Workshops, gyms and small warehouses keep asking us for a strong 40 cm floor fan that they can put down anywhere and aim at people or up at a hot ceiling. I'd like you to design one for 50,000 a year. It runs indoors in the dry, from a normal 230 V, 50 Hz earthed wall socket, with off and three speeds, and it shouldn't draw more than 120 W. The cord needs somewhere to go when the fan is put away.

It should be no more than 560 mm wide and 560 mm high however it's aimed, and the stand no more than 210 mm front to back, because these fans live along walls and walkways. Keep it under 6 kg. People carry it in one hand and snatch it up in a hurry, so the carrying point has to take twice the fan's weight. You aim it with one hand, anywhere from level to straight up, with 10 to 30 N at the edge of the head, and it stays where you leave it. It must stay upright on a 10 degree slope, running or switched off. No gap in the guard over 10 mm, and the blades stay at least 10 mm clear of the guard. Owners will want to clean the blades, but the guard mustn't open without a tool.

We have the usual appliance maker's set-up: presses, moulding machines, tube and wire forming, machining, welding, paint and plating. We also have regular suppliers for castings, extrusions, rubber, springs, fasteners, motors and electrical parts.

# The design

## What the limits leave

A 400 mm blade circle with 10 mm clear all round needs a guard at least 420 mm inside. A 560 mm width then leaves 70 mm a side for rim, pivot and leg. I expect about 5 kg in all, of which the head (guard, motor, blades, switch) is about 4.3 kg. Snatched up, the handle sees 2 × 5 × 9.81 ≈ 100 N.

## Main choices

| Question | Taken | Rejected, and why |
|---|---|---|
| Where the head tilts | two pivots beside the guard, 25 mm behind the rims' joint | a joint behind the motor lies at least 60 mm from the head's centre of mass: 4.3 × 9.81 × 0.06 = 2.5 Nm to hold, against 1.0 Nm |
| Guard | 1.5 mm wire at 9 mm pitch, blocking 17% | moulded bars 3 mm thick with the same gaps block 29%, and the guard must also carry the motor |
| Turns | spirals, two wires per guard | separate rings: 25 sizes in the front guard alone, each with its own joint |
| Holding the aim | constant friction | clamp knobs need a hand each, while the other holds the head |
| Blades | aluminium sheet, 1 mm | polypropylene of equal stiffness is about 3.6 mm thick and a fifth heavier |
| Closing the guard | hook, four clips, one screw | screws all round: five to undo at every cleaning |

## A guard that carries the motor

The rear guard is the chassis. Ten 3 mm ribs run from a flat rim, 8 x 2 mm, to a 2 mm motor ring. Four wire hairpins back the ring where the motor's M6 screws pass. The front guard has ten 2.5 mm ribs and a matching rim. The gap between turns is 9 − 1.5 = 7.5 mm. The side walls slope at 18° and keep about 15 mm from the blade tips.

I estimate that the rear guard starts to yield at about 120 N along the motor's axis, five times the weight of motor and blades. I also estimate that the motor rocks on it at about 18 Hz, while top speed is 1,300 / 60 = 21.7 Hz, so the fan passes that frequency, and a lower speed may sit on it. Each impeller is therefore balanced to G6.3, which allows 6.3 / 136 = 0.046 mm of offset. Whether that is enough isn't shown: the shaking has to be measured at all three speeds, and if one sits on the rocking, the rear ribs or the motor's speeds must change.

## Holding the aim by friction

On each side an M8 stud, fixed in a weld nut on the guard's bracket, runs through a closed hole in the leg. A hard PA6 block, keyed on the weld nut, rubs on the leg. A disc spring outside presses with 375 N when its nut goes a quarter turn past the touch.

- Torque: 2 × 375 N × (0.3 × 10.3 mm at the block + 0.15 × 6 mm under the washer) = 3.0 Nm. With the scatter of friction I expect 2.2 to 3.8 Nm.
- Weight to hold: 4.3 × 9.81 × 0.024 m = 1.0 Nm.
- Wear of 0.1 mm still leaves at least 250 N and 2.0 Nm. A nut without a spring would go slack.

A tab on the bracket meets a horn on the leg at one end of travel and the leg's front edge at the other. The head goes from 9° below level to 118.5° above.

A forward push at the top edge tips the fan before the head turns. Softer friction is no cure, as even 10 N × 0.49 m = 4.9 Nm is too much. So a bow of 3 mm wire, 90 mm wide, stands out low on the front guard as an aiming grip. Its legs are welded to the turns where they cross two ribs. It leaves about 27 mm for the fingers and stays within the 227 mm that the guard's lower edge sweeps.

## A shallow stand on three feet

One steel tube, 19 x 1 mm, forms both legs and the cross bar. Its flattened ends carry 2 mm stampings with the pivot hole and the horn; one stamping serves both legs. The pivot is 253 mm up, so the guard's lower edge, sweeping at 227 mm, clears the floor by 26 mm. Three feet can't rock on an uneven floor. The stand is 206 mm deep. At 186 mm the running fan would tip rearward from 9.8°; the last 20 mm add about 14 mm of lever under a centre of mass some 240 mm up, or 3°.

## Turning the air

Three blades are riveted to a steel spider whose arms twist to 22°. A hub with a 15 mm hexagon drives the spider and is staked over it. The shaft's end seats in the hub's blind bore, which sets the blades' position and brings the M6 set screw over the shaft's flat.

## Mains in a metal fan

Switch, capacitor and cord entry sit in one box on a steel carrier plate, welded to the rear guard. Both windings return through the motor's thermal fuse, so a stalled motor loses all current when the fuse opens. The earth has its own screw in the carrier, and its cores lie in loops, so they come taut last.

## Materials and processes

| Pieces | Material | Process | What it asks of the shape |
|---|---|---|---|
| Rims | S235 flat wire | rolled on edge, drilled | rounded edges |
| Ribs, motor loops, cord hooks, aiming grip | drawn low-carbon steel wire, at least as strong as S355 | cut and bent on a wire former | straights between bends |
| Spirals | the same, 1.5 mm | wound, resistance-welded | contact with every rib |
| Motor ring, carrier, centre plate, brackets, hanger | DC01 sheet | press dies | holes clear of bends |
| Spider | DC01, 2 mm | blanked, pressed, pierced | holes after forming |
| Blades | aluminium 5052-H32 | blanked, pressed, pierced | shallow bead |
| Rim clips | stainless spring steel 301 | progressive die | bends of four thicknesses |
| Hub, clip rivets | C10C | cold-headed; the hub then drilled, reamed and tapped | stepped forms on one axis |
| Stand | S235 tube | bent, ends flattened | 60 and 75 mm bends |
| Leg ends | S235, 2 mm | stamped, spot-welded | flat lap on the tube |
| Friction blocks; handle; switch box; knob and badge | PA6; PP; flame-retardant ABS; ABS | injection moulded | draft, even walls |
| Feet | EPDM | pressed in a mould | no deep undercuts |
| Rating tag | PP film | die-cut | flat |

The guards are chromed whole after welding, so all plastics go on later.

**Bought:** the 100 W capacitor-run motor, rotary switch, 2.5 µF capacitor, cord with CEE 7/7 plug, bushings, disc springs, studs, nuts, screws, washers, crimp connectors and terminals, blade rivets and balance clips.

## Order of assembly

1. Weld and plate both guards; add badge, clips and clip rivets to the front one.
2. Stake the hub, rivet the blades, balance.
3. Screw the motor to the rear guard. Wire the box while it lies open beside the motor, and fix the earth. Then put on handle and box and drive their screws.
4. Fit the feet. Lower the head between the legs with its blocks on, drive the studs through the legs, and add washers, springs and nuts.
5. Slide the impeller on until it seats, and tighten its screw.
6. Hook on the front guard, close the clips, drive the rim screw.

## Check against the brief

| Target | Verdict |
|---|---|
| 560 mm wide and high | met: 503 mm over the studs, 496 mm at the worst tilt |
| Stand 210 mm deep | met: 206 mm |
| Under 6 kg | met: about 5 kg |
| 120 W, three speeds and off | met: 100 W motor, four-position switch |
| Strong air | not shown: about 5 N of thrust would mean √(5 × 0.126 / (2 × 1.2)) = 0.5 m³/s through the open blade circle, which has to be measured |
| Level to straight up | met: 127.5° of travel |
| Stays where left | met on paper: at least 2.2 Nm when new and about 1.5 Nm when worn, against 1.0 Nm |
| 10 to 30 N at the edge | missed in part: lowering (3.0 + 1.0) / 0.24 = 17 N, raising (3.0 − 1.0) / 0.225 = 9 N, and about 5 N with low friction |
| One hand | missed in part: at level the grip serves even with stiff pivots, as (3.8 + 1.0) / 0.189 = 25 N acts 0.064 m above the floor and makes 1.6 Nm, as long as the feet don't slide (25 / 50 = 0.5 of the weight, which a dusty floor may not hold), but near straight up it comes close to tipping the fan. Missed when pushing at the top: forward, 17 N × 0.49 m = 8 Nm tips the fan first; backward, 8 N × 0.49 m = 4 Nm comes near the 5 Nm or so that tips it too, so for now the other hand has to steady the stand, and this stays open |
| 10° slope, off | met on paper: tips at an estimated 15° or more; to be tested |
| 10° slope, running | met on paper: about 5 N of thrust brings rearward tipping to an estimated 12.8 to 15.8°; to be tested |
| Guard gaps 10 mm | met: 7.5 mm between turns, about 8 mm at the rims |
| Blades 10 mm clear | met: about 15 mm |
| Handle 100 N | to be tested through to the guard; the handle itself sees about 11 MPa, and PP yields at about 30 |
| Opens only with a tool | met: one screw; with it out and the clips swung open, the front guard unhooks for cleaning the blades |
| Cord storage | met: two hooks 260 mm apart, round which the 1.5 m cord goes less than three times |

A margin of only some 3° on a slope is the price of the shallow stand and its single rear foot. One more weak spot: forced against the upper stop with some 30 to 40 N at the handle, the rear rim is estimated to start yielding beside a bracket. Normal aiming takes less, but the 30 N that the brief allows reaches it, so the rear rim must be made thicker or be backed beside the brackets.

## Tipping still to be cured

- **One hand:** straight up, stiff friction asks for (3.8 + 1.0) / 0.189 = 25 N downward on the grip, 0.128 m ahead of the front feet: 3.2 Nm, close to what tips the fan. Raising the head the last of the way takes (3.8 − 0.7) / 0.189 = 16 N upward, 0.315 m ahead of the rear foot's back edge: 5 Nm, about what tips it backward. So the grip has to be tried at every aim with the stiffest pivots, on a dusty floor too. Before that, the stand must get ballast low down, for which 6 − 5.1 = 0.9 kg is left; it isn't in the model yet, and it raises the handle's load to as much as 2 × 6 × 9.81 = 118 N.
- **Pushing at the top:** ballast can't make up for 8 Nm, so I ask the buyer: may the stand be deeper than 210 mm, or the head be aimed by the grip alone?
- **Light raising:** more friction would tip the fan sooner, so I ask the buyer: may raising take only 5 to 9 N?

The ballast, the trial of the grip, the rear rim, the buyer's answers and the tests and measurements named above hold up the release.

design.py (build123d, millimetres) builds the pieces and their assembly, and ends with product, the parts list, where each made piece names the folder of its shop programs. Part 1 of 2:

FILE: design.py
"""Floor fan, 40 cm, three speeds: a welded wire guard that tilts in a tube stand."""
from functools import cache
from math import asin, cos, degrees, exp, radians, sin, tan

from build123d import *


UP = (Align.CENTER, Align.CENTER, Align.MIN)
DOWN = (Align.CENTER, Align.CENTER, Align.MAX)

# Head: z is the way of the air, y is up, the origin lies between the two rims.
TILT, TILT_RANGE = 13, (-22, 105.5)  # above level; from there to the two stops
PIVOT_H, PIVOT_Y, PIVOT_Z = 253, -8, -25  # the pivot above the floor, and in the head

# Guards
RIM_IN, RIM_W, RIM_T, RIM_EDGE = 225, 8, 2, 0.5  # flat wire, whose round edges lead the clips on and off
RIM_OUT, RIM_R = RIM_IN + RIM_W, RIM_IN + RIM_W / 2
RIBS, WALL_ANGLE, SHOULDER_R = 10, 18, 35
RIB_FLAT = 3
FRONT_RIB_D, FRONT_DEPTH, FRONT_RIB_START = 2.5, 65, 28
REAR_RIB_D, REAR_DEPTH, REAR_RIB_START = 3, 70, 68
WIRE_D, WIRE_PITCH = 1.5, 9
FRONT_FIRST, REAR_FIRST, LAST_TURN = 45, 84.5, 5
BACK = REAR_DEPTH + REAR_RIB_D / 2 + WIRE_D  # the outside of the rear turns
SIDE_R = RIM_IN - REAR_RIB_D / 2 * cos(radians(WALL_ANGLE)) + (BACK - REAR_DEPTH) / cos(radians(WALL_ANGLE))  # and of their cone, at the rims
RING_IN, RING_OUT, RING_T, RING_HOLE = 67, 81.5, 2, 6.6  # behind the motor's flange
LOOP_W, LOOP_END, LOOP_ANGLES = 11, 119, (45, 135, 225, 315)
HOOK_W, HOOK_Y, HOOK_START, HOOK_KNEE, HOOK_RISE, HOOK_ANGLE = 16, -103, 95, 130, 24, 35
GRIP_W, GRIP_START, GRIP_KNEE, GRIP_END, GRIP_BEND = 90, 125, 165, (197, 24), 12  # its end stays within the sweep of the guard's lower edge
PLATE_D, PLATE_T, PLATE_FLAT, PLATE_BEAD = 85, 0.8, 38, 1.5
BADGE_D, BADGE_H, BADGE_WALL = 75, 5, 2
PEGS, PEG_D, PEG_HOLE, PEG_R, PEG_HEAD, PEG_HEAD_H = 3, 2, 2.5, 18, 4, 0.8

# Closure
CLIP_T, CLIP_BEND = 0.4, 1.6
CLIP_ANGLES, CLIP_LEAD = (50, 166, 238, 338), 4.5  # the rivets; the middle of the web lies so much further on
CLIP_WEB, CLIP_LEAF, CLIP_GRIP, CLIP_TAB, CLIP_TAB_L, CLIP_TAB_R = (-11, 13), 11.5, 5, 6.5, 12, 2.5
CLIP_LIP, CLIP_FLARE = 1.2, 30  # the rear jaw's lead-in
CLIP_RIVET = (-RIM_R * sin(radians(CLIP_LEAD)), RIM_OUT - RIM_R * cos(radians(CLIP_LEAD)))
CLIP_EYE, CLIP_HOLE, CLIP_RELIEF, CLIP_SWING = 4, 4.2, 1, 116
CLIP_RIVET_D, CLIP_RIVET_HOLE, CLIP_RIVET_HEAD, CLIP_RIVET_K = 3, 3.2, 6, 1.6
CLIP_SHOULDER_D, CLIP_SHOULDER_H = 4, CLIP_T + 0.1  # the clip swings freely on it
DIMPLE, DIMPLE_D, DIMPLE_H = (-7, 8.6), 1, 0.3
HANGER_T, HANGER_BEND = 0.8, 0.5
HANGER_ANGLE, HANGER_W, HANGER_R, HANGER_FRONT, HANGER_REAR, HANGER_PLAY = 110.5, 8, 3, 6, 12, 0.5
SCREW_ANGLE, RIM_SCREW, RIM_SCREW_HOLE = 283, 3, 3.4
CLIP_SINK = 5.5  # the clips' rivets are set flush with the back of the front rim

# Pivots
BRACKET_T, BRACKET_BEND, BRACKET_W, BRACKET_LAP = 2, 1.6, 30, 7
BRACKET_TAIL, WING_TOP = 17, 8
TAB_W, TAB_R, TAB_END = 12, 5.5, 240
BLOCK_D, BLOCK_L = 25, 9
BLOCK_PLAY, BLOCK_RELIEF, BLOCK_CORE_D = 0.2, 17, 2.6
WELD_NUT_AF, WELD_NUT_H, WELD_NUT_HOLE = 14, 6.5, 10.5  # DIN 929 M8
STUD_D, STUD_END, STUD_L, STUD_PLAIN, STUD_HOLE = 8, 8, 18, 6, 8.3  # DIN 938 M8
PIVOT_WASHER, PIVOT_NUT_H, PIVOT_NUT_COLLAR = 1.6, 5.5, 2.5
DISC_D, DISC_BORE, DISC_T, DISC_FREE, DISC_SET = 16, 8.2, 0.6, 1.05, 0.75  # DIN 2093 B 16: set so, it presses with 375 N

# Stand
TUBE_D, TUBE_WALL, TUBE_BEND, BAR_BEND = 19, 1, 60, 75
LEG_X, LEG_LEAN, BASE_Z, BAR_Y = RIM_IN + BRACKET_T + BLOCK_L - TUBE_WALL, 24, 21, 115
FLAT_L, FLAT_W, FLAT_RUN = 14, 29.2, 1.2 * TUBE_D
LEG_END_L, LEG_END_T = 47, 2
HORN_H, HORN_W, HORN_R, HORN_ROOT = 27, 7, 2, 2.5
LEG_BEAD_X, LEG_BEAD_Y, LEG_BEAD_L, LEG_BEAD_W, LEG_BEAD_H = 6, -22, 18, 2.6, 0.8  # the sizes of their flat tops
FOOT_W, FOOT_L, FOOT_Y, FOOT_WAIST, CRADLE = 23, 22, -50, 15, 5
FOOT_ANGLE, FOOT_PAD, FOOT_WELL, FOOT_SCREW, FOOT_PILOT, FOOT_WASHER = 28, 5, 9.6, 3.5, 2.7, 0.8
BEND_Z = BASE_Z + TUBE_BEND
BEND_Y = TUBE_BEND / cos(radians(LEG_LEAN)) - (PIVOT_H - BEND_Z) * tan(radians(LEG_LEAN))
FEET = [Pos(LEG_X, FOOT_Y), Pos(-LEG_X, FOOT_Y), Pos(0, BAR_Y)]
FRONT_SEAT = Pos(0, BEND_Y - FOOT_Y, BEND_Z) * Rot(-FOOT_ANGLE, 0, 0) * Pos(0, 0, -TUBE_BEND - TUBE_D / 2 - FOOT_PAD)  # z points square into the tube
REAR_SEAT = Pos(0, 0, BASE_Z - TUBE_D / 2 - FOOT_PAD)
FOOT_SEATS = [foot * seat for foot, seat in zip(FEET, (FRONT_SEAT, FRONT_SEAT, REAR_SEAT))]

# Impeller: it turns clockwise, seen from the front.
BLADES, BLADE_T, BLADE_PITCH, CAMBER_R, BLADE_TURN, SPIDER_Z = 3, 1, 22, 600, -21, 6.5
BLADE_OUTLINE = [(5, 36), (28, 41), (40, 56), (47, 78), (59, 98), (76, 115), (96, 128), (110, 134), (116, 143), (110, 159), (92, 177),
                 (64, 192), (32, 197), (4, 190), (-21, 175), (-41, 151), (-55, 120), (-60, 90), (-54, 66), (-39, 48), (-18, 39)]
BEAD_OUTLINE = [(-45, 96, 10), (33, 96, 9), (54, 123, 60), (98, 150, 8), (70, 175, 45), (29, 182, 65), (-13, 166, 70), (-40, 132, 65)]  # x, y, corner radius
BEAD_R, BEAD_H = 5, 1.2
BLADE_RIVETS, BLADE_RIVET_D, BLADE_RIVET_HOLE = [(-26, 66), (0, 48), (26, 66)], 4, 4.2
SPIDER_T, TWIST_FROM, TWIST_TO, ARM_HALF, ARM_RIB_W = 2, 14, 36, 48, 6
TWIST = [(0, 0), (0.2, 1.2), (0.5, 1.6), (0.8, 1.2), (1, 0)]  # along an arm: share of the pitch, height of its rib
ARM_OUTLINE = [(19, 20, 12), (17, 44, 12), (41, 61, 8), (31, 75, 8)]  # one side: x, y, corner radius
HUB_D, HUB_L, HUB_HEX, HUB_HEX_HOLE = 22, 24, 15, 15.1
HUB_CUP, HUB_DRILL, HUB_EDGE = 10, 9.8, 0.5
HUB_HEAD, HUB_HEAD_H, HUB_STAKE = 19, 1.2, 2.1  # the staked head, and the length of hexagon that it takes
SET_SCREW_D, SET_SCREW_Z, SET_SCREW_TURN = 6, -18, 30
WEIGHT_AT, WEIGHT_TURN, WEIGHT_W, WEIGHT_L, WEIGHT_T = (-39, 48), -40, 8, 7, 0.5  # the balancer picks its size and place for each impeller

# Motor, from the back of its ears
MOTOR_Z = -REAR_DEPTH + REAR_RIB_D / 2
MOTOR_D, MOTOR_FLANGE, MOTOR_FRONT, MOTOR_REAR, MOTOR_BOSS, MOTOR_BOSS_H = 125, 150, 32, 36, 32, 6
FLANGE_T, EAR_R, EAR_W, EAR_T, EAR_SCREW, EAR_WASHER = 5, 75, 20, 8, 6, 1.6
SHAFT_D, SHAFT_PLAY, SHAFT_END, SHAFT_CHAMFER, SHAFT_FLAT, SHAFT_FLAT_L = 10, 0.04, 68, 1.5, 4, 24
DRILL_SLOPE = tan(radians(90 - 118 / 2))
HUB_FLOOR = MOTOR_Z + SHAFT_END - SPIDER_Z + ((SHAFT_D - SHAFT_PLAY) / 2 - SHAFT_CHAMFER) * DRILL_SLOPE  # the point of the hub's bore, in which the shaft's end seats
LEAD_Z, LEAD_ANGLE = -20, 8

# Handle and switch box stand on a carrier plate, which is welded on the rear turns where they cross two ribs.
WALL, DRAFT, ROOT_R = 2, 1, 0.5  # of the mouldings
HANDLE_FOOT, HANDLE_KNEE, HANDLE_TOP = (62, 156), (52, 208), 216
HANDLE_FEET = [(side * HANDLE_FOOT[0], HANDLE_FOOT[1]) for side in (1, -1)]
HANDLE_W, HANDLE_FROM, HANDLE_TO, HANDLE_WALL = 14, 7, 20, 2.5
BOX_W, BOX_H, BOX_DEEP, BOX_R, BOX_Y = 92, 70, 32, 8, 127
BOX_SCREWS, POST_D, WELL_D, WELL_SEAT = [(0, -22.5), (0, 22.5)], 12.8, 8.6, 7.6  # the screws end short of the wires under the carrier
CARRIER_T, CARRIER_EAR, CARRIER_R, CARRIER_SCREW, COLLAR_H = 2.5, 9, 4, 4, 1.6
COLLAR_D = CARRIER_SCREW + CARRIER_T
CARRIER_SCREWS = HANDLE_FEET + [(x, BOX_Y + y) for x, y in BOX_SCREWS]
EARTH_AT, EARTH_SCREW, LUG_T, THIN_WASHER = (-30, 151), 4, 0.75, 0.5  # between two turns of the guard

# Cord ports, switch, knob and capacitor
CORD_D, CORD_AT, LEAD_AT, PORT_Z = 6.8, 0, -19, 15
BUSH_HOLE, BUSH_FLATS = 12, 10.8
BOX_RIB_L, BOX_RIB_T, TONGUE_L, TONGUE_H, TONGUE_HOLE = 8, 1.7, 4, 2.2, 4.3
BOX_RIBS = [(WALL - 0.5 + (BOX_RIB_L - BOX_W) / 2, CORD_AT + side * 8) for side in (1, -1)]
TONGUES = [(x, BOX_Y + y) for x, y in BOX_RIBS]
SWITCH_D, SWITCH_H, SWITCH_BUSH, SWITCH_KEY, SPINDLE_D, SPINDLE_L, SPINDLE_FLAT = 26, 11, 10, 10.5, 6, 20, 1.5
POSITIONS, STEP = 4, 30
KNOB_D, KNOB_FROM, KNOB_SOCKET, KNOB_RIB, KNOB_PLAY, KNOB_CRUSH = 30, 3, 14, 1, 0.1, 0.2
CAP_L, CAP_H, CAP_T, CAP_EAR, CAP_LEAD, CAP_AT = 37, 28, 17, 24.5, 35, (28, 4)
CAP_LEADS, CAP_EAR_T = (-CAP_L / 4, CAP_L / 4), 2.5
CAP_POST, CAP_POST_D, CAP_Z = (CAP_AT[0], CAP_AT[1] - CAP_EAR), 7.2, CAP_T + 1
NEUTRAL_AT = (-27, -22, 5)  # the connector that joins the cord's neutral to the motor's thermal fuse

# The tag that hangs on the cord
TAG_W, TAG_H, TAG_T, TAG_R, TAG_EYE, TAG_HOLE = 60, 75, 0.5, 2, 8, 8


def polar(r, angle):
    return r * cos(radians(angle)), r * sin(radians(angle))


def swept(path, d):
    with BuildPart() as wire:
        with BuildSketch(Plane(path @ 0, z_dir=path % 0)):
            Circle(d / 2)
        sweep(path=path)
    return wire.part


def rounded(corners):
    """A face from corners (x, y, radius)."""
    with BuildSketch() as sketch:
        with BuildLine():
            FilletPolyline([c[:2] for c in corners], radius=[c[2] for c in corners], close=True)
        make_face()
    return sketch.sketch


def roots(part, z, *radii):
    """The round edges of these radii at a height: where bosses meet a wall."""
    level = part.edges().filter_by(GeomType.CIRCLE).filter_by_position(Axis.Z, z - 0.01, z + 0.01)
    return [edge for edge in level if any(abs(edge.radius - r) < 0.01 for r in radii)]


# Guards: each is drawn with its dome toward +z.

def meridian(d, depth, start, last, lift=0):
    """The line of a rib of diameter d, or of what lies `lift` outside it, from radius start down to height last."""
    wall = radians(WALL_ANGLE)
    end = RIM_IN - d / 2 * cos(wall) + lift / cos(wall)
    at = lambda z: (end - z * tan(wall), 0, z)
    with BuildLine() as line:
        FilletPolyline((start, 0, depth + lift), at(depth + lift), at(last), radius=SHOULDER_R + lift)
    return line.wire()


def spiral_path(d, depth, first, side):
    """Half turns, clockwise, that lie on the ribs: those on the flat face, or those on the side. The first and the last have no pitch."""
    line = meridian(d, depth, first, LAST_TURN, (d + WIRE_D) / 2 + 0.01)
    count, flat = (int(2 * part.length / WIRE_PITCH) for part in (line, line.order_edges()[0]))
    ends = [line @ (k * WIRE_PITCH / 2 / line.length) for k in (0, *range(count + 1), count)]
    ends = [Vector((-1) ** k * p.X, 0, p.Z) for k, p in enumerate(ends)]
    with BuildLine() as path:
        for k in range(flat + 1, count + 2) if side else range(flat + 1):  # the two lengths of wire meet on a rib
            a, b = ends[k], ends[k + 1]
            ThreePointArc(a, (a + b) / 2 - (0, (-1) ** k * (b - a).length / 2, 0), b)
    return path.wire()


def front_rib_path():
    return meridian(FRONT_RIB_D, FRONT_DEPTH, FRONT_RIB_START, 0)


def rear_rib_path():
    return meridian(REAR_RIB_D, REAR_DEPTH, REAR_RIB_START, 0)


def front_spiral_path(side=False):
    return spiral_path(FRONT_RIB_D, FRONT_DEPTH, FRONT_FIRST, side)


def rear_spiral_path(side=False):
    return spiral_path(REAR_RIB_D, REAR_DEPTH, REAR_FIRST, side)


def motor_loop_path():
    half = LOOP_W / 2
    with BuildLine() as path:
        Line((LOOP_END, half), (EAR_R, half))
        ThreePointArc((EAR_R, half), (EAR_R - half, 0), (EAR_R, -half))
        Line((EAR_R, -half), (LOOP_END, -half))
    return path.wire()


def cord_hook_path():
    half, knee = HOOK_W / 2, Vector(HOOK_KNEE, 0, 0)
    way = Vector(cos(radians(HOOK_ANGLE)), 0, sin(radians(HOOK_ANGLE)))
    neck = knee + way * (HOOK_RISE - half)
    with BuildLine() as path:
        FilletPolyline((HOOK_START, half), knee + (0, half), neck + (0, half), radius=half)
        ThreePointArc(neck + (0, half), knee + way * HOOK_RISE, neck - (0, half))
        FilletPolyline(neck - (0, half), knee - (0, half), (HOOK_START, -half), radius=half)
    return path.wire()


def aiming_grip_path():
    half, (end, rise) = GRIP_W / 2, GRIP_END
    leg = [(GRIP_START, half, 0), (GRIP_KNEE, half, 0), (end, half, rise)]
    with BuildLine() as path:
        FilletPolyline(*leg, *[(x, -y, z) for x, y, z in leg[::-1]], radius=GRIP_BEND)
    return path.wire()


def rib(path, d):
    """Its end is flattened, to lie against the inside of the rim."""
    end, run = Plane(path @ 1, x_dir=(0, 1, 0), z_dir=-(path % 1)), RIB_FLAT + 1.2 * d
    with BuildPart() as wire:
        with BuildSketch(end.offset(RIB_FLAT)) as flat:
            with Locations((0, -0.3 * d)):
                Rectangle(1.96 * d, 0.4 * d)
        with BuildSketch(end.offset(run)):
            Circle(d / 2)
        loft()
        extrude(flat.sketch, amount=-RIB_FLAT)
        add(swept(path.trim(0, 1 - run / path.length), d))
    return wire.part


def make_front_rib():
    return rib(front_rib_path(), FRONT_RIB_D)


def make_rear_rib():
    return rib(rear_rib_path(), REAR_RIB_D)


def make_front_spiral():
    return swept(front_spiral_path(), WIRE_D)


def make_front_side_spiral():
    return swept(front_spiral_path(side=True), WIRE_D)


def make_rear_spiral():
    return swept(rear_spiral_path(), WIRE_D)


def make_rear_side_spiral():
    return swept(rear_spiral_path(side=True), WIRE_D)


def make_motor_loop():
    return swept(motor_loop_path(), REAR_RIB_D)


def make_cord_hook():
    return swept(cord_hook_path(), REAR_RIB_D)


def make_aiming_grip():
    return swept(aiming_grip_path(), REAR_RIB_D)


def make_motor_ring():
    """It is welded on all ribs and loops, and the motor's screws pass through it."""
    with BuildPart() as ring:
        Cylinder(RING_OUT, RING_T, align=UP)
        Hole(RING_IN)
        with Locations([polar(EAR_R, a) for a in LOOP_ANGLES]):
            Hole(RING_HOLE / 2)
    return ring.part


def make_rear_rim():
    with BuildPart() as rim:
        Cylinder(RIM_OUT, RIM_T, align=UP)
        Hole(RIM_IN)
        fillet(rim.edges().filter_by(GeomType.CIRCLE), RIM_EDGE)
        with Locations(polar(RIM_R, SCREW_ANGLE)):
            Hole(RIM_SCREW_HOLE / 2)
    return rim.part


def make_front_rim():
    with BuildPart() as rim:
        add(make_rear_rim())
        with Locations([Location(polar(RIM_R, a), (180, 0, 0)) for a in CLIP_ANGLES]):
            CounterSinkHole(CLIP_RIVET_HOLE / 2, CLIP_SINK / 2, counter_sink_angle=90)
    return rim.part


def plate_below(lift):
    """What lies under the centre plate's back, or under a face `lift` above it."""
    edge = PLATE_D / 2
    with BuildPart() as form:
        with BuildSketch(Plane.XZ) as half:
            Polygon((0, lift), (PLATE_FLAT, lift), (PLATE_FLAT + 1.5 * PLATE_BEAD, PLATE_BEAD + lift), (edge + 6, PLATE_BEAD + lift),
                    (edge + 6, lift - 10), (0, lift - 10), align=None)
            fillet(half.vertices().filter_by_position(Axis.X, PLATE_FLAT - 1, edge), 2)
        revolve()
    return form.part


def make_centre_plate():
    with BuildPart() as plate:
        Cylinder(PLATE_D / 2, 10)
        add(plate_below(PLATE_T), mode=Mode.INTERSECT)
        add(plate_below(0), mode=Mode.SUBTRACT)
        with PolarLocations(PEG_R, PEGS, 90):
            Hole(PEG_HOLE / 2)
    return plate.part


def make_badge(staked=True):
    with BuildPart() as badge:
        with BuildSketch():
            Circle(BADGE_D / 2)
        extrude(amount=BADGE_H, taper=5)
        fillet(badge.edges().group_by(Axis.Z)[-1], 3)
        offset(amount=-BADGE_WALL, openings=badge.faces().sort_by(Axis.Z)[0])
        with PolarLocations(PEG_R, PEGS, 90):
            Cone(PEG_D / 2, PEG_D / 2 + 0.05, BADGE_H - BADGE_WALL, align=UP)
            Cone(PEG_D / 2 - 0.05, PEG_D / 2, PLATE_T + PEG_HEAD_H * (1 if staked else (PEG_HEAD / PEG_D) ** 2), align=DOWN)
            if staked:
                with Locations((0, 0, -PLATE_T)):
                    Cylinder(PEG_HEAD / 2, PEG_HEAD_H, align=DOWN)
        fillet(roots(badge, BADGE_H - BADGE_WALL, PEG_D / 2 + 0.05), ROOT_R)
    return badge.part


# Clip and hanger: x runs along the rim, y inward from its edge, z = 0 is its front face.

def channel(t, bend, gap, front, rear):
    """The section of a strip that is folded twice: legs along x, from where the bends end."""
    outer = bend + t
    return rounded([(front, 0, 0), (front, t, 0), (-outer, t, outer), (-outer, -gap - t, outer), (rear, -gap - t, 0),
                    (rear, -gap, 0), (-bend, -gap, bend), (-bend, 0, bend)])


CLIP_FACE = [(CLIP_WEB[1], 0, 0), (CLIP_WEB[1], 3, 4), (0, CLIP_LEAF, 14), (CLIP_WEB[0], CLIP_LEAF, 6),
             (CLIP_RIVET[0] - CLIP_EYE, CLIP_RIVET[1] + CLIP_EYE, 3.5), (CLIP_RIVET[0] - CLIP_EYE, 1, 3.5), (CLIP_WEB[0], 1, 0), (CLIP_WEB[0], 0, 0)]

def make_rim_clip():
    start, end = CLIP_WEB
    with BuildPart() as clip:
        with BuildSketch(Plane.YZ.offset(start)):
            with BuildLine():  # the flared lip
                flare = JernArc((CLIP_GRIP, -2 * RIM_T - CLIP_T / 2), (1, 0), CLIP_BEND + CLIP_T / 2, -CLIP_FLARE)
                PolarLine(flare @ 1, CLIP_LIP, -CLIP_FLARE)
            trace(line_width=CLIP_T)
            add(channel(CLIP_T, CLIP_BEND, 2 * RIM_T, 0.5, CLIP_GRIP))
        extrude(amount=end - start, dir=(1, 0, 0))
        with Locations((end - CLIP_TAB - CLIP_RELIEF, 0, -RIM_T)):
            Box(20, 20, 20, align=(Align.MIN, Align.CENTER, Align.MAX), mode=Mode.SUBTRACT)
        with BuildSketch(Plane.XZ.offset(CLIP_BEND)):  # finger tab
            add(rounded([(end, -RIM_T, 0), (end - CLIP_TAB, -RIM_T, 0), (end - CLIP_TAB, -CLIP_TAB_L, CLIP_TAB_R), (end, -CLIP_TAB_L, CLIP_TAB_R)]))
        extrude(amount=CLIP_T)
        with BuildSketch():
            add(rounded(CLIP_FACE))
            with Locations(CLIP_RIVET):
                Circle(CLIP_HOLE / 2, mode=Mode.SUBTRACT)
        extrude(amount=CLIP_T)
        for z, mode in ((0, Mode.ADD), (CLIP_T, Mode.SUBTRACT)):  # the dimple snaps over the rim's inner edge
            with Locations((*DIMPLE, z)):
                Cone(DIMPLE_D / 2, DIMPLE_D / 2 + DIMPLE_H, DIMPLE_H, align=DOWN, mode=mode)
    return clip.part


def make_clip_rivet(staked=True):
    """Its shoulder seats on the rim at z = 0, and its tail is upset into the rim's countersink."""
    sink = (CLIP_SINK - CLIP_RIVET_D) / 2
    tail = sink * (CLIP_SINK**2 + CLIP_SINK * CLIP_RIVET_D - 2 * CLIP_RIVET_D**2) / (3 * CLIP_RIVET_D**2)
    with BuildPart() as rivet:
        with BuildSketch(Plane.XZ.shift_origin((0, 0, CLIP_SHOULDER_H))):
            with BuildLine():
                dome = TangentArc((0, CLIP_RIVET_K), (CLIP_RIVET_HEAD / 2, 0), tangent=(1, 0))
                Polyline(dome @ 1, (0, 0), dome @ 0)
            make_face()
        revolve()
        Cylinder(CLIP_SHOULDER_D / 2, CLIP_SHOULDER_H, align=UP)
        Cylinder(CLIP_RIVET_D / 2, RIM_T + (0 if staked else tail), align=DOWN)
        if staked:
            with Locations((0, 0, -RIM_T)):
                Cone(CLIP_SINK / 2, CLIP_RIVET_D / 2, sink, align=UP)
    return rivet.part

def make_hanger():
    with BuildPart() as hanger:
        with BuildSketch(Plane.YZ):
            add(channel(HANGER_T, HANGER_BEND, 2 * RIM_T + HANGER_PLAY, HANGER_FRONT, HANGER_REAR))
        extrude(amount=HANGER_W / 2, both=True)
        fillet(hanger.edges().filter_by(Axis.Z).group_by(Axis.Y)[-1], HANGER_R)
    return hanger.part


# Pivots: the origin is on the pivot's axis, at the bracket's inner face; x points outward.

BRACKET_SEAT = -RIM_T - PIVOT_Z  # where it lies on the rear rim
BRACKET_WEB = BRACKET_W - 2 * (BRACKET_T + BRACKET_BEND)


def pivot_bracket(side):
    """It is welded to the rear rim and, by two wings, to the side turns: together they carry the tilt's torque."""
    reach, lap, under, gap = TAB_END - RIM_IN, BRACKET_LAP, BRACKET_SEAT - BRACKET_T, BRACKET_W - 2 * BRACKET_T
    with BuildPart() as bracket:
        with BuildSketch(Plane.XY.offset(-BRACKET_TAIL)):  # wings
            with Locations(Location((-BRACKET_BEND, -gap / 2), 180)):
                add(channel(BRACKET_T, BRACKET_BEND, gap, BRACKET_TAIL, BRACKET_TAIL))
        extrude(amount=BRACKET_TAIL + WING_TOP)
        with Locations((-RIM_IN, -side * PIVOT_Y, -PIVOT_Z)):
            Cone(SIDE_R - REAR_DEPTH * tan(radians(WALL_ANGLE)), SIDE_R, REAR_DEPTH, align=DOWN, mode=Mode.SUBTRACT)
        with BuildSketch(Plane.XZ):
            add(rounded([(0, WING_TOP, 0), (BRACKET_T, WING_TOP, 0), (BRACKET_T, under, BRACKET_BEND), (lap, under, 0),
                         (lap, BRACKET_SEAT, 0), (0, BRACKET_SEAT, BRACKET_BEND + BRACKET_T)]))
        extrude(amount=BRACKET_WEB / 2, both=True)
        with BuildSketch(Plane.XY.offset(under)):  # the tab that stops the tilt
            add(rounded([(lap, -TAB_W / 2, 0), (reach, -TAB_W / 2, TAB_R), (reach, TAB_W / 2, TAB_R), (lap, TAB_W / 2, 0)]))
        extrude(amount=BRACKET_T)
        with BuildSketch(Plane.YZ):  # for the weld nut
            Circle(WELD_NUT_HOLE / 2)
        extrude(amount=BRACKET_T, mode=Mode.SUBTRACT)
    return bracket.part


def make_right_pivot_bracket():
    return pivot_bracket(1)


def make_left_pivot_bracket():
    return pivot_bracket(-1)


def make_friction_block():
    """Hard, so that it doesn't wind up: the weld nut turns it, and the rim of its face rubs on the leg. Its hollows are."""
    deep = WELD_NUT_H + BLOCK_PLAY
    with BuildPart() as block:
        Cone(BLOCK_D / 2, BLOCK_D / 2 - 0.15, BLOCK_L, align=UP)
        fillet(block.edges().group_by(Axis.Z)[-1], ROOT_R)
        with BuildSketch():
            RegularPolygon(WELD_NUT_AF / 2 + BLOCK_PLAY, 6, major_radius=False)
            with PolarLocations((WELD_NUT_AF + BLOCK_D) / 4 + 0.1, 6, 30):
                Circle(BLOCK_CORE_D / 2)
        extrude(amount=deep, taper=DRAFT, mode=Mode.SUBTRACT)
        with Locations((0, 0, BLOCK_L)):
            Cylinder(BLOCK_RELIEF / 2, 0.3, align=DOWN, mode=Mode.SUBTRACT)
        Hole(STUD_HOLE / 2)
    return block.part


# Stand

def leg_plane(side):
    """At the pivot: x points backward across the flat, y up the leg, z along +x of the product."""
    return Plane((side * LEG_X, 0, PIVOT_H), x_dir=(0, cos(radians(LEG_LEAN)), -sin(radians(LEG_LEAN))), z_dir=(1, 0, 0))


def stand_path():
    toe = (BASE_Z - PIVOT_H) * tan(radians(LEG_LEAN))
    half = lambda s: [leg_plane(s).from_local_coords((0, FLAT_L - LEG_END_L)), (s * LEG_X, toe, BASE_Z), (s * LEG_X, BAR_Y, BASE_Z)]
    with BuildLine() as path:
        FilletPolyline(*half(1), *half(-1)[::-1], radius=[TUBE_BEND, BAR_BEND, BAR_BEND, TUBE_BEND])
    return path.wire()


def leg_end_face():
    """A round top, and behind it the horn that stops the tilt."""
    half = FLAT_W / 2
    with BuildSketch() as face:
        add(rounded([(-half, 0, 0), (-half, -LEG_END_L, 1), (half, -LEG_END_L, 1), (half, HORN_H, HORN_R), (half - HORN_W, HORN_H, HORN_R), (half - HORN_W, 0, 0)]))
        Circle(half)
        fillet(face.vertices().sort_by_distance((half - HORN_W, half - HORN_W))[0], HORN_ROOT)
    return face.sketch


def make_leg_end():
    with BuildPart() as end:
        extrude(leg_end_face(), amount=LEG_END_T, dir=(0, 0, 1))
        Hole(STUD_HOLE / 2)
        for z, mode in ((LEG_END_T, Mode.ADD), (0, Mode.SUBTRACT)):  # two pressed beads
            with BuildSketch(Plane.XY.offset(z)), Locations((-LEG_BEAD_X, LEG_BEAD_Y), (LEG_BEAD_X, LEG_BEAD_Y)):
                SlotOverall(LEG_BEAD_L + 2 * LEG_BEAD_H, LEG_BEAD_W + 2 * LEG_BEAD_H, rotation=90)
            extrude(amount=LEG_BEAD_H, taper=45, mode=mode)
    return end.part


def make_stand():
    path, flat_end = stand_path(), -LEG_END_L
    round_from = (FLAT_L + FLAT_RUN) / path.length
    with BuildPart() as stand:
        tube = path.trim(round_from, 1 - round_from)
        with BuildSketch(Plane(tube @ 0, z_dir=tube % 0)):
            Circle(TUBE_D / 2)
            Circle(TUBE_D / 2 - TUBE_WALL, mode=Mode.SUBTRACT)
        sweep(path=tube)
        for side in (1, -1):
            leg = leg_plane(side)
            across = Plane(leg.origin, x_dir=leg.x_dir, z_dir=leg.y_dir)
            for inset, mode in ((0, Mode.ADD), (TUBE_WALL - 0.1, Mode.SUBTRACT)):
                with BuildSketch(across.offset(flat_end - inset)):
                    SlotOverall(FLAT_W - 2 * inset, 2 * (TUBE_WALL - inset))
                with BuildSketch(across.offset(flat_end - FLAT_RUN)):
                    SlotOverall(TUBE_D + 0.2 - 2 * inset, TUBE_D + 0.1 - 2 * inset)
                loft(mode=mode)
            with BuildSketch(across.offset(flat_end)):
                SlotOverall(FLAT_W, 2 * TUBE_WALL)
            extrude(amount=FLAT_L)
        with Locations(FOOT_SEATS):
            Cylinder(FOOT_PILOT / 2, FOOT_PAD + TUBE_D / 2, align=UP, mode=Mode.SUBTRACT)
    return stand.part


def foot_well():
    """Room in a front foot for its slanting screw and the driver."""
    with BuildPart() as well:
        with BuildSketch():
            Ellipse(FOOT_WELL / 2 + 1, FOOT_L / 2 - WALL)
        with BuildSketch(Plane(FRONT_SEAT)):
            Circle(FOOT_WELL / 2)
        loft()
    return well.part


def make_front_foot():
    bend = Location((0, BEND_Y - FOOT_Y, BEND_Z), (0, 90, 0))
    with BuildPart() as foot:
        with BuildSketch(Plane.XY.offset(FOOT_WAIST)) as waist:
            RectangleRounded(FOOT_W, FOOT_L, 3)
        extrude(amount=2 * FOOT_WAIST, taper=3)
        extrude(waist.sketch, amount=-FOOT_WAIST, taper=1)
        with Locations(bend):
            Cylinder(TUBE_BEND + TUBE_D / 2 - CRADLE, 2 * FOOT_W, mode=Mode.SUBTRACT)
            Torus(TUBE_BEND, TUBE_D / 2, mode=Mode.SUBTRACT)
        with BuildSketch(Plane.YZ):  # the arch in the sole
            with Locations((2, 0)):
                Trapezoid(10, 3, 70, align=(Align.CENTER, Align.MIN))
        extrude(amount=FOOT_W, both=True, mode=Mode.SUBTRACT)
        add(foot_well(), mode=Mode.SUBTRACT)
        with Locations(FRONT_SEAT):
            Cylinder(FOOT_SCREW / 2 + 0.2, 2 * FOOT_PAD, align=UP, mode=Mode.SUBTRACT)
    return foot.part


def make_rear_foot():
    with BuildPart() as foot:
        with BuildSketch():
            RectangleRounded(FOOT_W, FOOT_L, 3)
        extrude(amount=BASE_Z - TUBE_D / 2 + CRADLE, taper=2)
        with Locations(Location((0, 0, BASE_Z), (0, 90, 0))):
            Cylinder(TUBE_D / 2, 2 * FOOT_W, mode=Mode.SUBTRACT)
        Cylinder(FOOT_WELL / 2, REAR_SEAT.position.Z, align=UP, mode=Mode.SUBTRACT)
        Hole(FOOT_SCREW / 2 + 0.2)
    return foot.part


# Impeller: a blade's y runs outward, x toward its leading edge; its back touches the origin.

def on_camber(x, y, lift=0):
    """A place on the blade's back, or `lift` before it, with z square to the sheet."""
    return Pos(0, y, CAMBER_R) * Rot(0, -degrees(asin(x / CAMBER_R)), 0) * Pos(0, 0, lift - CAMBER_R)


@cache
def blade_above(lift):
    """What lies before the blade's back, or before a face `lift` in front of it. The bead is pressed in from the front."""
    with BuildLine() as bead:
        FilletPolyline([on_camber(x, y, BEAD_R - BEAD_H).position for x, y, _ in BEAD_OUTLINE], radius=[c[2] for c in BEAD_OUTLINE], close=True)
    with BuildPart() as form:
        with Locations(Location((0, 120, CAMBER_R), (90, 0, 0))):
            Cylinder(CAMBER_R - lift, 220 + lift)
        with Locations((28, 120, 15)):
            Box(220 + lift, 220 + lift, 50 + lift, mode=Mode.INTERSECT)
        add([swept(bead.wire().trim(*half), 2 * (BEAD_R - lift)) for half in ((0, 0.5), (0.5, 1))])
    return form.part


def blade_face():
    with BuildSketch() as face:
        with BuildLine():
            Spline(BLADE_OUTLINE, periodic=True)
        make_face()
    return face.sketch


def make_blade():
    with BuildPart() as blade:
        extrude(blade_face(), amount=30, both=True)
        add(blade_above(0), mode=Mode.INTERSECT)
        add(blade_above(BLADE_T), mode=Mode.SUBTRACT)
        with Locations([on_camber(*p) for p in BLADE_RIVETS]):
            Cylinder(BLADE_RIVET_HOLE / 2, 10, mode=Mode.SUBTRACT)
    return blade.part


ARMS = [Rot(0, 0, 360 / BLADES * k) for k in range(BLADES)]
PITCHED = Rot(0, BLADE_PITCH, 0)


def arm_section(k, drop):
    """The k-th cut across an arm, from its face (or `drop` under it) down to a floor."""
    share, rib = TWIST[k]
    run, root, floor = k / (len(TWIST) - 1), TWIST_FROM * tan(radians(60)), -30 - drop
    half = root + (ARM_HALF - root) * run
    crest = [(x, on_camber(x, 0).position.Z * share + rib * exp(-(x / ARM_RIB_W) ** 2) - drop) for x in (half * i / 9 for i in range(-9, 10))]
    with BuildSketch(Plane.XZ.offset(-TWIST_FROM - (TWIST_TO - TWIST_FROM) * run)) as section:
        with BuildLine():
            top = Spline([Vector(p).rotate(Axis.Z, -BLADE_PITCH * share) for p in crest])
            Polyline(top @ 1, ((top @ 1).X, floor), ((top @ 0).X, floor), top @ 0)
        make_face()
    return section.sketch


@cache
def spider_below(drop):
    """What lies behind the spider's face, or behind a face `drop` under it: a flat middle, and ribbed arms that twist to the blades' pitch."""
    sections = [arm_section(k, drop) for k in range(len(TWIST))]
    with BuildPart() as arm:
        loft(sections)
        extrude(sections[-1], amount=ARM_HALF, dir=(0, 1, 0))
    with BuildPart() as form:
        with BuildSketch(Plane.XY.offset(-drop)):
            RegularPolygon(TWIST_FROM, BLADES, major_radius=False, rotation=30)
        extrude(amount=-30)
        with Locations(ARMS):
            add(arm.part)
    return form.part


def spider_corners():
    arm = ARM_OUTLINE + [(-x, y, r) for x, y, r in ARM_OUTLINE[::-1]]
    return [(*tuple((place * Pos(x, y)).position)[:2], r) for place in ARMS for x, y, r in arm]


def make_spider():
    with BuildPart() as spider:
        extrude(rounded(spider_corners()), amount=25, both=True)
        add(spider_below(0), mode=Mode.INTERSECT)
        add(spider_below(SPIDER_T), mode=Mode.SUBTRACT)
        with BuildSketch():
            RegularPolygon(HUB_HEX_HOLE / 2, 6, major_radius=False)
        extrude(amount=-SPIDER_T, mode=Mode.SUBTRACT)
        with Locations([arm * PITCHED * on_camber(*p) for arm in ARMS for p in BLADE_RIVETS]):
            Cylinder(BLADE_RIVET_HOLE / 2, 10, mode=Mode.SUBTRACT)
    return spider.part


def make_hub(staked=True):
    """z = 0 is the spider's face. The hexagon drives the spider, and its hollow end is staked over it. A web keeps the staking off the blind bore."""
    foot, cone = -SPIDER_T - HUB_L, HUB_FLOOR - HUB_DRILL / 2 * DRILL_SLOPE
    with BuildPart() as hub:
        with Locations((0, 0, foot)):
            Cylinder(HUB_D / 2, HUB_L, align=UP)
        with BuildSketch(Plane.XY.offset(-SPIDER_T)):
            RegularPolygon(HUB_HEX / 2, 6, major_radius=False)
        extrude(amount=SPIDER_T + (0 if staked else HUB_STAKE))
        if staked:
            Cylinder(HUB_HEAD / 2, HUB_HEAD_H, align=UP)
        with Locations((0, 0, -SPIDER_T)):
            Cylinder(HUB_CUP / 2, SPIDER_T + HUB_STAKE, align=UP, mode=Mode.SUBTRACT)
        with BuildSketch(Plane.XZ):  # drilled, and reamed to half a millimetre short of the point
            Polygon((0, foot), (SHAFT_D / 2, foot), (SHAFT_D / 2, cone - 0.5), (HUB_DRILL / 2, cone - 0.5), (HUB_DRILL / 2, cone), (0, HUB_FLOOR), align=None)
        revolve(mode=Mode.SUBTRACT)
        chamfer(hub.edges().group_by(Axis.Z)[0], HUB_EDGE)
        with Locations(Pos(0, 0, SET_SCREW_Z) * Rot(0, 0, SET_SCREW_TURN) * Rot(0, 90, 0)):
            Cylinder(SET_SCREW_D / 2, HUB_D, align=UP, mode=Mode.SUBTRACT)
    return hub.part


# Carrier plate, handle and switch box: z points backward.

def carrier_corners():
    x, y = HANDLE_FOOT
    half = [(BOX_W / 2, BOX_Y - BOX_H / 2, BOX_R), (BOX_W / 2, y - CARRIER_EAR, CARRIER_R),
            (x + CARRIER_EAR, y - CARRIER_EAR, CARRIER_R), (x + CARRIER_EAR, y + CARRIER_EAR, CARRIER_R)]
    return half + [(-x, y, r) for x, y, r in half[::-1]]


def make_carrier_plate():
    with BuildPart() as plate:
        extrude(rounded(carrier_corners()), amount=CARRIER_T, dir=(0, 0, 1))
        with Locations(CARRIER_SCREWS):  # tapped collars
            Cylinder(COLLAR_D / 2, CARRIER_T + COLLAR_H, align=UP)
            Hole(CARRIER_SCREW / 2)
        with Locations(EARTH_AT):
            Hole(EARTH_SCREW / 2)
        with Locations(TONGUES):
            Hole(TONGUE_HOLE / 2)
    return plate.part


def screw_well(top):
    """Room in a post for a screw that is driven from behind, and for the carrier's collar."""
    with BuildPart() as well:
        Cone(COLLAR_D / 2 + 0.5, COLLAR_D / 2 + 0.4, COLLAR_H + 0.4, align=UP)
        Cone(CARRIER_SCREW / 2 + 0.5, CARRIER_SCREW / 2 + 0.3, WELL_SEAT, align=UP)
        with Locations((0, 0, WELL_SEAT)):
            Cone(WELL_D / 2, WELL_D / 2 + (top - WELL_SEAT) * tan(radians(DRAFT)), top - WELL_SEAT, align=UP)
    return well.part


def handle_face():
    (fx, fy), (kx, ky) = HANDLE_FOOT, HANDLE_KNEE
    with BuildSketch() as face:
        with BuildLine():
            FilletPolyline((fx, fy), (kx, ky), (0, HANDLE_TOP + 4), (-kx, ky), (-fx, fy), radius=[16, 140, 16])
            offset(amount=HANDLE_W / 2)
        make_face()
    return face.sketch


def make_handle():
    with BuildPart() as handle:
        outline = Pos(0, 0, HANDLE_FROM) * handle_face()
        extrude(outline, amount=HANDLE_TO - HANDLE_FROM, dir=(0, 0, 1), taper=DRAFT * 2)
        fillet(handle.edges().group_by(Axis.Z)[-1], 3)
        with BuildPart(mode=Mode.SUBTRACT) as hollow:
            extrude(offset(outline, -HANDLE_WALL, mode=Mode.PRIVATE), amount=HANDLE_TO - HANDLE_FROM - HANDLE_WALL, dir=(0, 0, 1), taper=DRAFT * 2)
            fillet(hollow.edges().group_by(Axis.Z)[-1], 2 * ROOT_R)
        with Locations(HANDLE_FEET):
            Cone(POST_D / 2 - 0.4, POST_D / 2, HANDLE_TO - HANDLE_WALL, align=UP)
            add(screw_well(HANDLE_TO), mode=Mode.SUBTRACT)
    return handle.part


def box_face(inset=0):
    with BuildSketch() as face:
        RectangleRounded(BOX_W - 2 * inset, BOX_H - 2 * inset, BOX_R - inset)
    return face.sketch


def port(y):
    """A place on the box's side wall, with z pointing out."""
    return Pos(-BOX_W / 2, y) * Rot(0, DRAFT, 0) * Pos(0, 0, PORT_Z) * Rot(0, -90, 0)


def box_outside():
    with BuildPart() as outside:
        extrude(box_face(), amount=BOX_DEEP, taper=DRAFT)
        fillet(outside.edges().group_by(Axis.Z)[-1], 2 * WALL)
    return outside.part


def box_room():
    with BuildPart() as room:
        extrude(box_face(WALL), amount=BOX_DEEP - WALL, taper=DRAFT)
        fillet(room.edges().group_by(Axis.Z)[-1], WALL)
    return room.part


def box_ports():
    with BuildPart() as ports:
        with BuildSketch(Plane(port(CORD_AT)), Plane(port(LEAD_AT))):
            Circle(BUSH_HOLE / 2)
            Rectangle(BUSH_HOLE, BUSH_FLATS, mode=Mode.INTERSECT)
        extrude(amount=2 * WALL, both=True)
    return ports.part

def make_switch_box():
    with BuildPart() as box:
        add(box_outside())
        add(box_room(), mode=Mode.SUBTRACT)
        add(box_ports(), mode=Mode.SUBTRACT)
        with BuildSketch(Plane.XY.offset(BOX_DEEP - WALL)), Locations(BOX_RIBS):  # two ribs take the cord's pull
            Rectangle(BOX_RIB_L, BOX_RIB_T)
        extrude(amount=WALL - BOX_DEEP, taper=DRAFT / 2)
        with Locations(BOX_RIBS):  # and their tongues hand it on to the carrier
            Box(TONGUE_L, BOX_RIB_T - 2 * (BOX_DEEP - WALL) * tan(radians(DRAFT / 2)), TONGUE_H, align=DOWN)
        with Locations(BOX_SCREWS):
            Cone(POST_D / 2 - 0.5, POST_D / 2, BOX_DEEP - WALL, align=UP)
            add(screw_well(BOX_DEEP), mode=Mode.SUBTRACT)
        with Locations((*CAP_POST, CAP_Z)):  # the capacitor hangs on it
            Cone(CAP_POST_D / 2 - 0.2, CAP_POST_D / 2, BOX_DEEP - WALL - CAP_Z, align=UP)
            Cone(FOOT_PILOT / 2, FOOT_PILOT / 2 - 0.15, BOX_DEEP - WALL - CAP_Z, align=UP, mode=Mode.SUBTRACT)
        fillet(roots(box, BOX_DEEP - WALL, POST_D / 2, CAP_POST_D / 2), ROOT_R)
        Hole(SWITCH_BUSH / 2 + 0.1)
        with Locations((SWITCH_KEY, 0)):
            Hole(1.55)  # for the switch's locating peg
        with BuildSketch(Plane.XY.offset(BOX_DEEP)):  # ticks: off and three speeds
            with PolarLocations(KNOB_D / 2 + 4, POSITIONS, 90 + STEP * 1.5, -STEP * POSITIONS):
                SlotOverall(5, 1.2)
        extrude(amount=-0.4, mode=Mode.SUBTRACT)
    return box.part


def make_knob():
    """z = 0 is the switch's shoulder; the pointer lies along y."""
    with BuildPart() as knob:
        with BuildSketch(Plane.XY.offset(KNOB_FROM)):
            Circle(KNOB_D / 2)
        extrude(amount=SPINDLE_L + WALL - KNOB_FROM, taper=5)
        fillet(knob.edges().group_by(Axis.Z)[-1], WALL)
        with BuildSketch(Plane.XY.offset(KNOB_FROM)):  # grip ribs
            with PolarLocations(KNOB_D / 2 - 0.5, 12, 90):
                Circle(KNOB_RIB + 0.5)
        extrude(amount=SPINDLE_L - WALL - KNOB_FROM, dir=(0, 0, 1), taper=1)
        with BuildSketch(Plane.XY.offset(KNOB_FROM)):
            Circle(KNOB_D / 2 - WALL)
        extrude(amount=SPINDLE_L - KNOB_FROM, taper=5, mode=Mode.SUBTRACT)
        with Locations((0, 0, KNOB_SOCKET)):
            Cone(SPINDLE_D / 2 + 1.5, SPINDLE_D / 2 + 1.7, SPINDLE_L - KNOB_SOCKET, align=UP)
        fillet(knob.edges().filter_by_position(Axis.Z, SPINDLE_L - 0.01, SPINDLE_L + 0.01).filter_by(lambda e: e.radius < KNOB_D / 2 - WALL), ROOT_R)
        with BuildSketch(Plane.XY.offset(KNOB_SOCKET)):
            add(spindle_face(KNOB_PLAY))
            with PolarLocations((SPINDLE_D - KNOB_CRUSH) / 2 + 0.5, 3, 210, 180):  # crush ribs press the spindle on its flat
                Circle(0.5, mode=Mode.SUBTRACT)
        extrude(amount=SPINDLE_L - KNOB_SOCKET, mode=Mode.SUBTRACT)
        with BuildSketch(Plane.XY.offset(SPINDLE_L + WALL)):  # pointer
            with Locations((0, 7.5)):
                SlotOverall(7, 1.2, rotation=90)
        extrude(amount=-0.4, mode=Mode.SUBTRACT)
    return knob.part


def spindle_face(grow=0):
    with BuildSketch() as face:
        Circle((SPINDLE_D + grow) / 2)
        with Locations((0, SPINDLE_FLAT)):
            Rectangle(SPINDLE_D, SPINDLE_D, align=(Align.CENTER, Align.MIN), mode=Mode.SUBTRACT)
    return face.sketch

def make_tag():
    with BuildPart() as tag:
        with BuildSketch():
            with Locations((0, TAG_EYE)):
                RectangleRounded(TAG_W, TAG_H, TAG_R, align=(Align.CENTER, Align.MAX))
            Circle(TAG_HOLE / 2, mode=Mode.SUBTRACT)
        extrude(amount=TAG_T)
    return tag.part


# Bought parts

def make_motor():
    with BuildPart() as motor:
        with Locations((0, 0, -MOTOR_REAR)):
            Cylinder(MOTOR_D / 2, MOTOR_REAR + MOTOR_FRONT, align=UP)
        fillet(motor.edges().filter_by(GeomType.CIRCLE), 10)
        with Locations((0, 0, -MOTOR_REAR - MOTOR_BOSS_H)):
            Cylinder(MOTOR_BOSS / 2, MOTOR_REAR + MOTOR_FRONT + 2 * MOTOR_BOSS_H, align=UP)
        fillet(motor.edges().group_by(Axis.Z)[-1] + motor.edges().group_by(Axis.Z)[0], 3)
        with BuildSketch():
            Circle(MOTOR_FLANGE / 2)
        extrude(amount=FLANGE_T)
        ears = PolarLocations(EAR_R, len(LOOP_ANGLES), LOOP_ANGLES[0]).local_locations
        with BuildSketch(), Locations(ears):
            RectangleRounded(EAR_W, EAR_W, 5)
        extrude(amount=EAR_T)
        with Locations(ears):
            Hole(EAR_SCREW / 2)
        for z, way in ((MOTOR_FRONT, -1), (-MOTOR_REAR, 1)):  # vents, with the winding behind them
            with BuildSketch(Plane.XY.offset(z)):
                for a in range(22, 360, 90):
                    SlotArc(Edge.make_circle(MOTOR_D / 2 - 6, start_angle=a, end_angle=a + 22), 6)
            extrude(amount=8 * way, mode=Mode.SUBTRACT)
        with Locations((0, 0, FLANGE_T + 9)), PolarLocations(MOTOR_D / 2, 24):
            Cylinder(2.5, 6, rotation=(0, 90, 0), mode=Mode.SUBTRACT)
        with Locations(Pos(*polar(MOTOR_D / 2, LEAD_ANGLE), LEAD_Z) * Rot(0, 0, LEAD_ANGLE) * Rot(0, 90, 0)):
            Cylinder(CORD_D / 2 + 2, 6)  # the grommet of its lead
        with Locations((0, 0, -MOTOR_REAR)):
            Cylinder(SHAFT_D / 2, SHAFT_END + MOTOR_REAR, align=UP, mode=Mode.SUBTRACT)
    return motor.part


def make_motor_shaft():
    with BuildPart() as shaft:
        with Locations((0, 0, SHAFT_END)):
            Cylinder((SHAFT_D - SHAFT_PLAY) / 2, SHAFT_END + MOTOR_REAR, align=DOWN)
        chamfer(shaft.edges().group_by(Axis.Z)[-1], SHAFT_CHAMFER)
        with Locations((SHAFT_FLAT, 0, SHAFT_END)):
            Box(SHAFT_D, SHAFT_D, SHAFT_FLAT_L, align=(Align.MIN, Align.CENTER, Align.MAX), mode=Mode.SUBTRACT)
    return shaft.part


def make_switch():
    with BuildPart() as switch:
        Cylinder(SWITCH_D / 2, SWITCH_H, align=DOWN)
        Cylinder(SWITCH_BUSH / 2, 8, align=UP)
        with Locations((SWITCH_KEY, 0)):
            Cylinder(1.4, 1.8, align=UP)
        Cylinder(SPINDLE_D / 2 + 0.05, 16, mode=Mode.SUBTRACT)
    return switch.part


SWITCH_LUGS = [(*polar(SWITCH_KEY, a), -SWITCH_H - 2.5) for a in (135, 180, 225, 270)]  # common, and speeds 1 to 3


def make_switch_terminals():
    with BuildPart() as lugs:
        with Locations(SWITCH_LUGS):
            Box(0.8, 2.8, 5)
    return lugs.part


def make_switch_spindle():
    with BuildPart() as spindle:
        with Locations((0, 0, SPINDLE_L)):
            Cylinder(SPINDLE_D / 2, SPINDLE_L + 8, align=DOWN)
            with Locations((0, SPINDLE_FLAT)):
                Box(SPINDLE_D, SPINDLE_D, SPINDLE_L / 2, align=(Align.CENTER, Align.MIN, Align.MAX), mode=Mode.SUBTRACT)
    return spindle.part


def make_nut(d, flats, height, collar=0):
    with BuildPart() as nut:
        with BuildSketch():
            RegularPolygon(flats / 2, 6, major_radius=False)
        extrude(amount=height)
        if collar:
            Cylinder(flats / 2 - 0.4, height + collar, align=UP)
            fillet(nut.edges().group_by(Axis.Z)[-1], 0.9)
        Hole(d / 2)
    return nut.part


def make_capacitor():
    with BuildPart() as case:
        Box(CAP_L, CAP_H, CAP_T, align=UP)
        fillet(case.edges().filter_by(Axis.Y), 1)
        with BuildSketch():
            with Locations((CAP_EAR - 1.5, 0)):
                RectangleRounded(13, 12, 4)
            with Locations((CAP_EAR, 0)):
                Circle(2.15, mode=Mode.SUBTRACT)
        extrude(amount=CAP_EAR_T)
        with Locations([Location((x, 0, CAP_T / 2), (-90, 0, 0)) for x in CAP_LEADS]):
            Cylinder(0.9, CAP_H / 2 + CAP_LEAD, align=UP)  # leads
    return case.part


def make_crimp():
    """A closed-end connector, open toward -z."""
    with BuildPart() as crimp:
        Cylinder(2.5, 9, align=UP)
        fillet(crimp.edges().group_by(Axis.Z)[-1], 2)
        Cylinder(3.2, 7, align=DOWN)
        Cone(2.7, 2, 7, align=DOWN, mode=Mode.SUBTRACT)
        Cylinder(0.9, 6, align=UP, mode=Mode.SUBTRACT)
    return crimp.part


def make_earth_lug():
    with BuildPart() as lug:
        with BuildSketch():
            Circle(4)
            Rectangle(7, 2.8, align=(Align.MIN, Align.CENTER))
            Circle(2.15, mode=Mode.SUBTRACT)
        extrude(amount=LUG_T)
        with Locations(Location((6.2, 0, 1.65), (0, 90, 0))):
            Cylinder(1.6, 8, align=UP)
    return lug.part


def make_cord_bush():
    with BuildPart() as bush:
        Cylinder(BUSH_HOLE / 2 - 0.1, WALL + 0.1, align=DOWN)
        with Locations((0, 0, -WALL - 0.1)):
            Cone(BUSH_HOLE / 2 - 0.9, BUSH_HOLE / 2 + 0.5, 7.5, align=DOWN)  # snaps behind the wall
        Box(2 * BUSH_HOLE, BUSH_FLATS - 0.2, 30, mode=Mode.INTERSECT)
        with BuildSketch():
            Circle(7.5)
            Rectangle(15, BUSH_FLATS + 2.4, mode=Mode.INTERSECT)
        extrude(amount=6.4)
        Hole(CORD_D / 2)
        Box(2 * BUSH_HOLE, 0.3, 10, align=DOWN, mode=Mode.SUBTRACT)
    return bush.part


def make_plug():  # to CEE 7/7
    with BuildPart() as plug:
        with BuildSketch():
            Circle(18.4)
            with GridLocations(36.8, 1, 2, 1):
                Rectangle(5, 5.4, mode=Mode.SUBTRACT)
            with GridLocations(1, 50.4, 1, 2):
                Rectangle(9, 20, mode=Mode.SUBTRACT)
        extrude(amount=17.5)
        with Locations((0, 10, 0)):
            Cylinder(2.6, 16, align=UP, mode=Mode.SUBTRACT)
        with Locations((0, 0, 17.5)):
            Cylinder(19.75, 4, align=UP)
        with BuildSketch(Plane.XY.offset(21.5)):
            Circle(19.75)
        with BuildSketch(Plane.XY.offset(38)):
            RectangleRounded(22, 15, 6)
        loft()
        with Locations((0, 0, 38)):
            Cone(6.4, 4.4, 24, align=UP)
    return plug.part


def make_plug_contacts():
    with BuildPart() as contacts:
        with GridLocations(19, 1, 2, 1):
            Cylinder(2.4, 19, align=DOWN)
        fillet(contacts.edges().group_by(Axis.Z)[0], 1.7)
        with Locations((0, 15.6, 1), (0, -15.6, 1)):
            Box(5, 0.8, 16.5, align=UP)
    return contacts.part


def make_screw(d, length, head, height, point=0):
    """Pan head with a cross recess; a tapping screw has a point."""
    with BuildPart() as screw:
        Cylinder(head / 2, height, align=UP)
        fillet(screw.edges().group_by(Axis.Z)[-1], height / 2)
        Cylinder(d / 2, length - point, align=DOWN)
        if point:
            with Locations((0, 0, -length)):
                Cone(0.1 * d, d / 2, point, align=UP)
        with Locations((0, 0, height)), PolarLocations(0, 2, 0, 180):
            Box(head / 2, d / 5, height, mode=Mode.SUBTRACT)
    return screw.part


def make_set_screw():
    with BuildPart() as screw:
        Cylinder(SET_SCREW_D / 2, 8, align=DOWN)
        chamfer(screw.edges().group_by(Axis.Z)[0], 0.6)
        with BuildSketch():
            RegularPolygon(1.5, 6, major_radius=False)
        extrude(amount=-3, mode=Mode.SUBTRACT)
    return screw.part


def make_weld_nut():
    with BuildPart() as nut:
        Cylinder(WELD_NUT_HOLE / 2 - 0.05, 0.75, align=DOWN)
        add(make_nut(STUD_D, WELD_NUT_AF, WELD_NUT_H))
        Hole(STUD_D / 2)
    return nut.part


def make_pivot_stud():
    """Its short end is driven into the weld nut until the thread's run-out jams, at z = 0."""
    with BuildPart() as stud:
        with Locations((0, 0, -STUD_END)):
            Cylinder(STUD_D / 2, STUD_END + STUD_L, align=UP)
        chamfer(stud.edges().filter_by(GeomType.CIRCLE), 0.75)
    return stud.part


def make_disc_spring():
    """Drawn unloaded."""
    with BuildPart() as disc:
        with BuildSketch(Plane.XZ):
            Polygon((DISC_D / 2, 0), (DISC_D / 2, DISC_T), (DISC_BORE / 2, DISC_FREE), (DISC_BORE / 2, DISC_FREE - DISC_T), align=None)
        revolve()
    return disc.part


def make_balance_clip():
    with BuildPart() as clip:
        with BuildSketch(Plane.YZ):
            add(channel(WEIGHT_T, 0.3, BLADE_T, WEIGHT_L, WEIGHT_L))
        extrude(amount=WEIGHT_W / 2, both=True)
    return clip.part
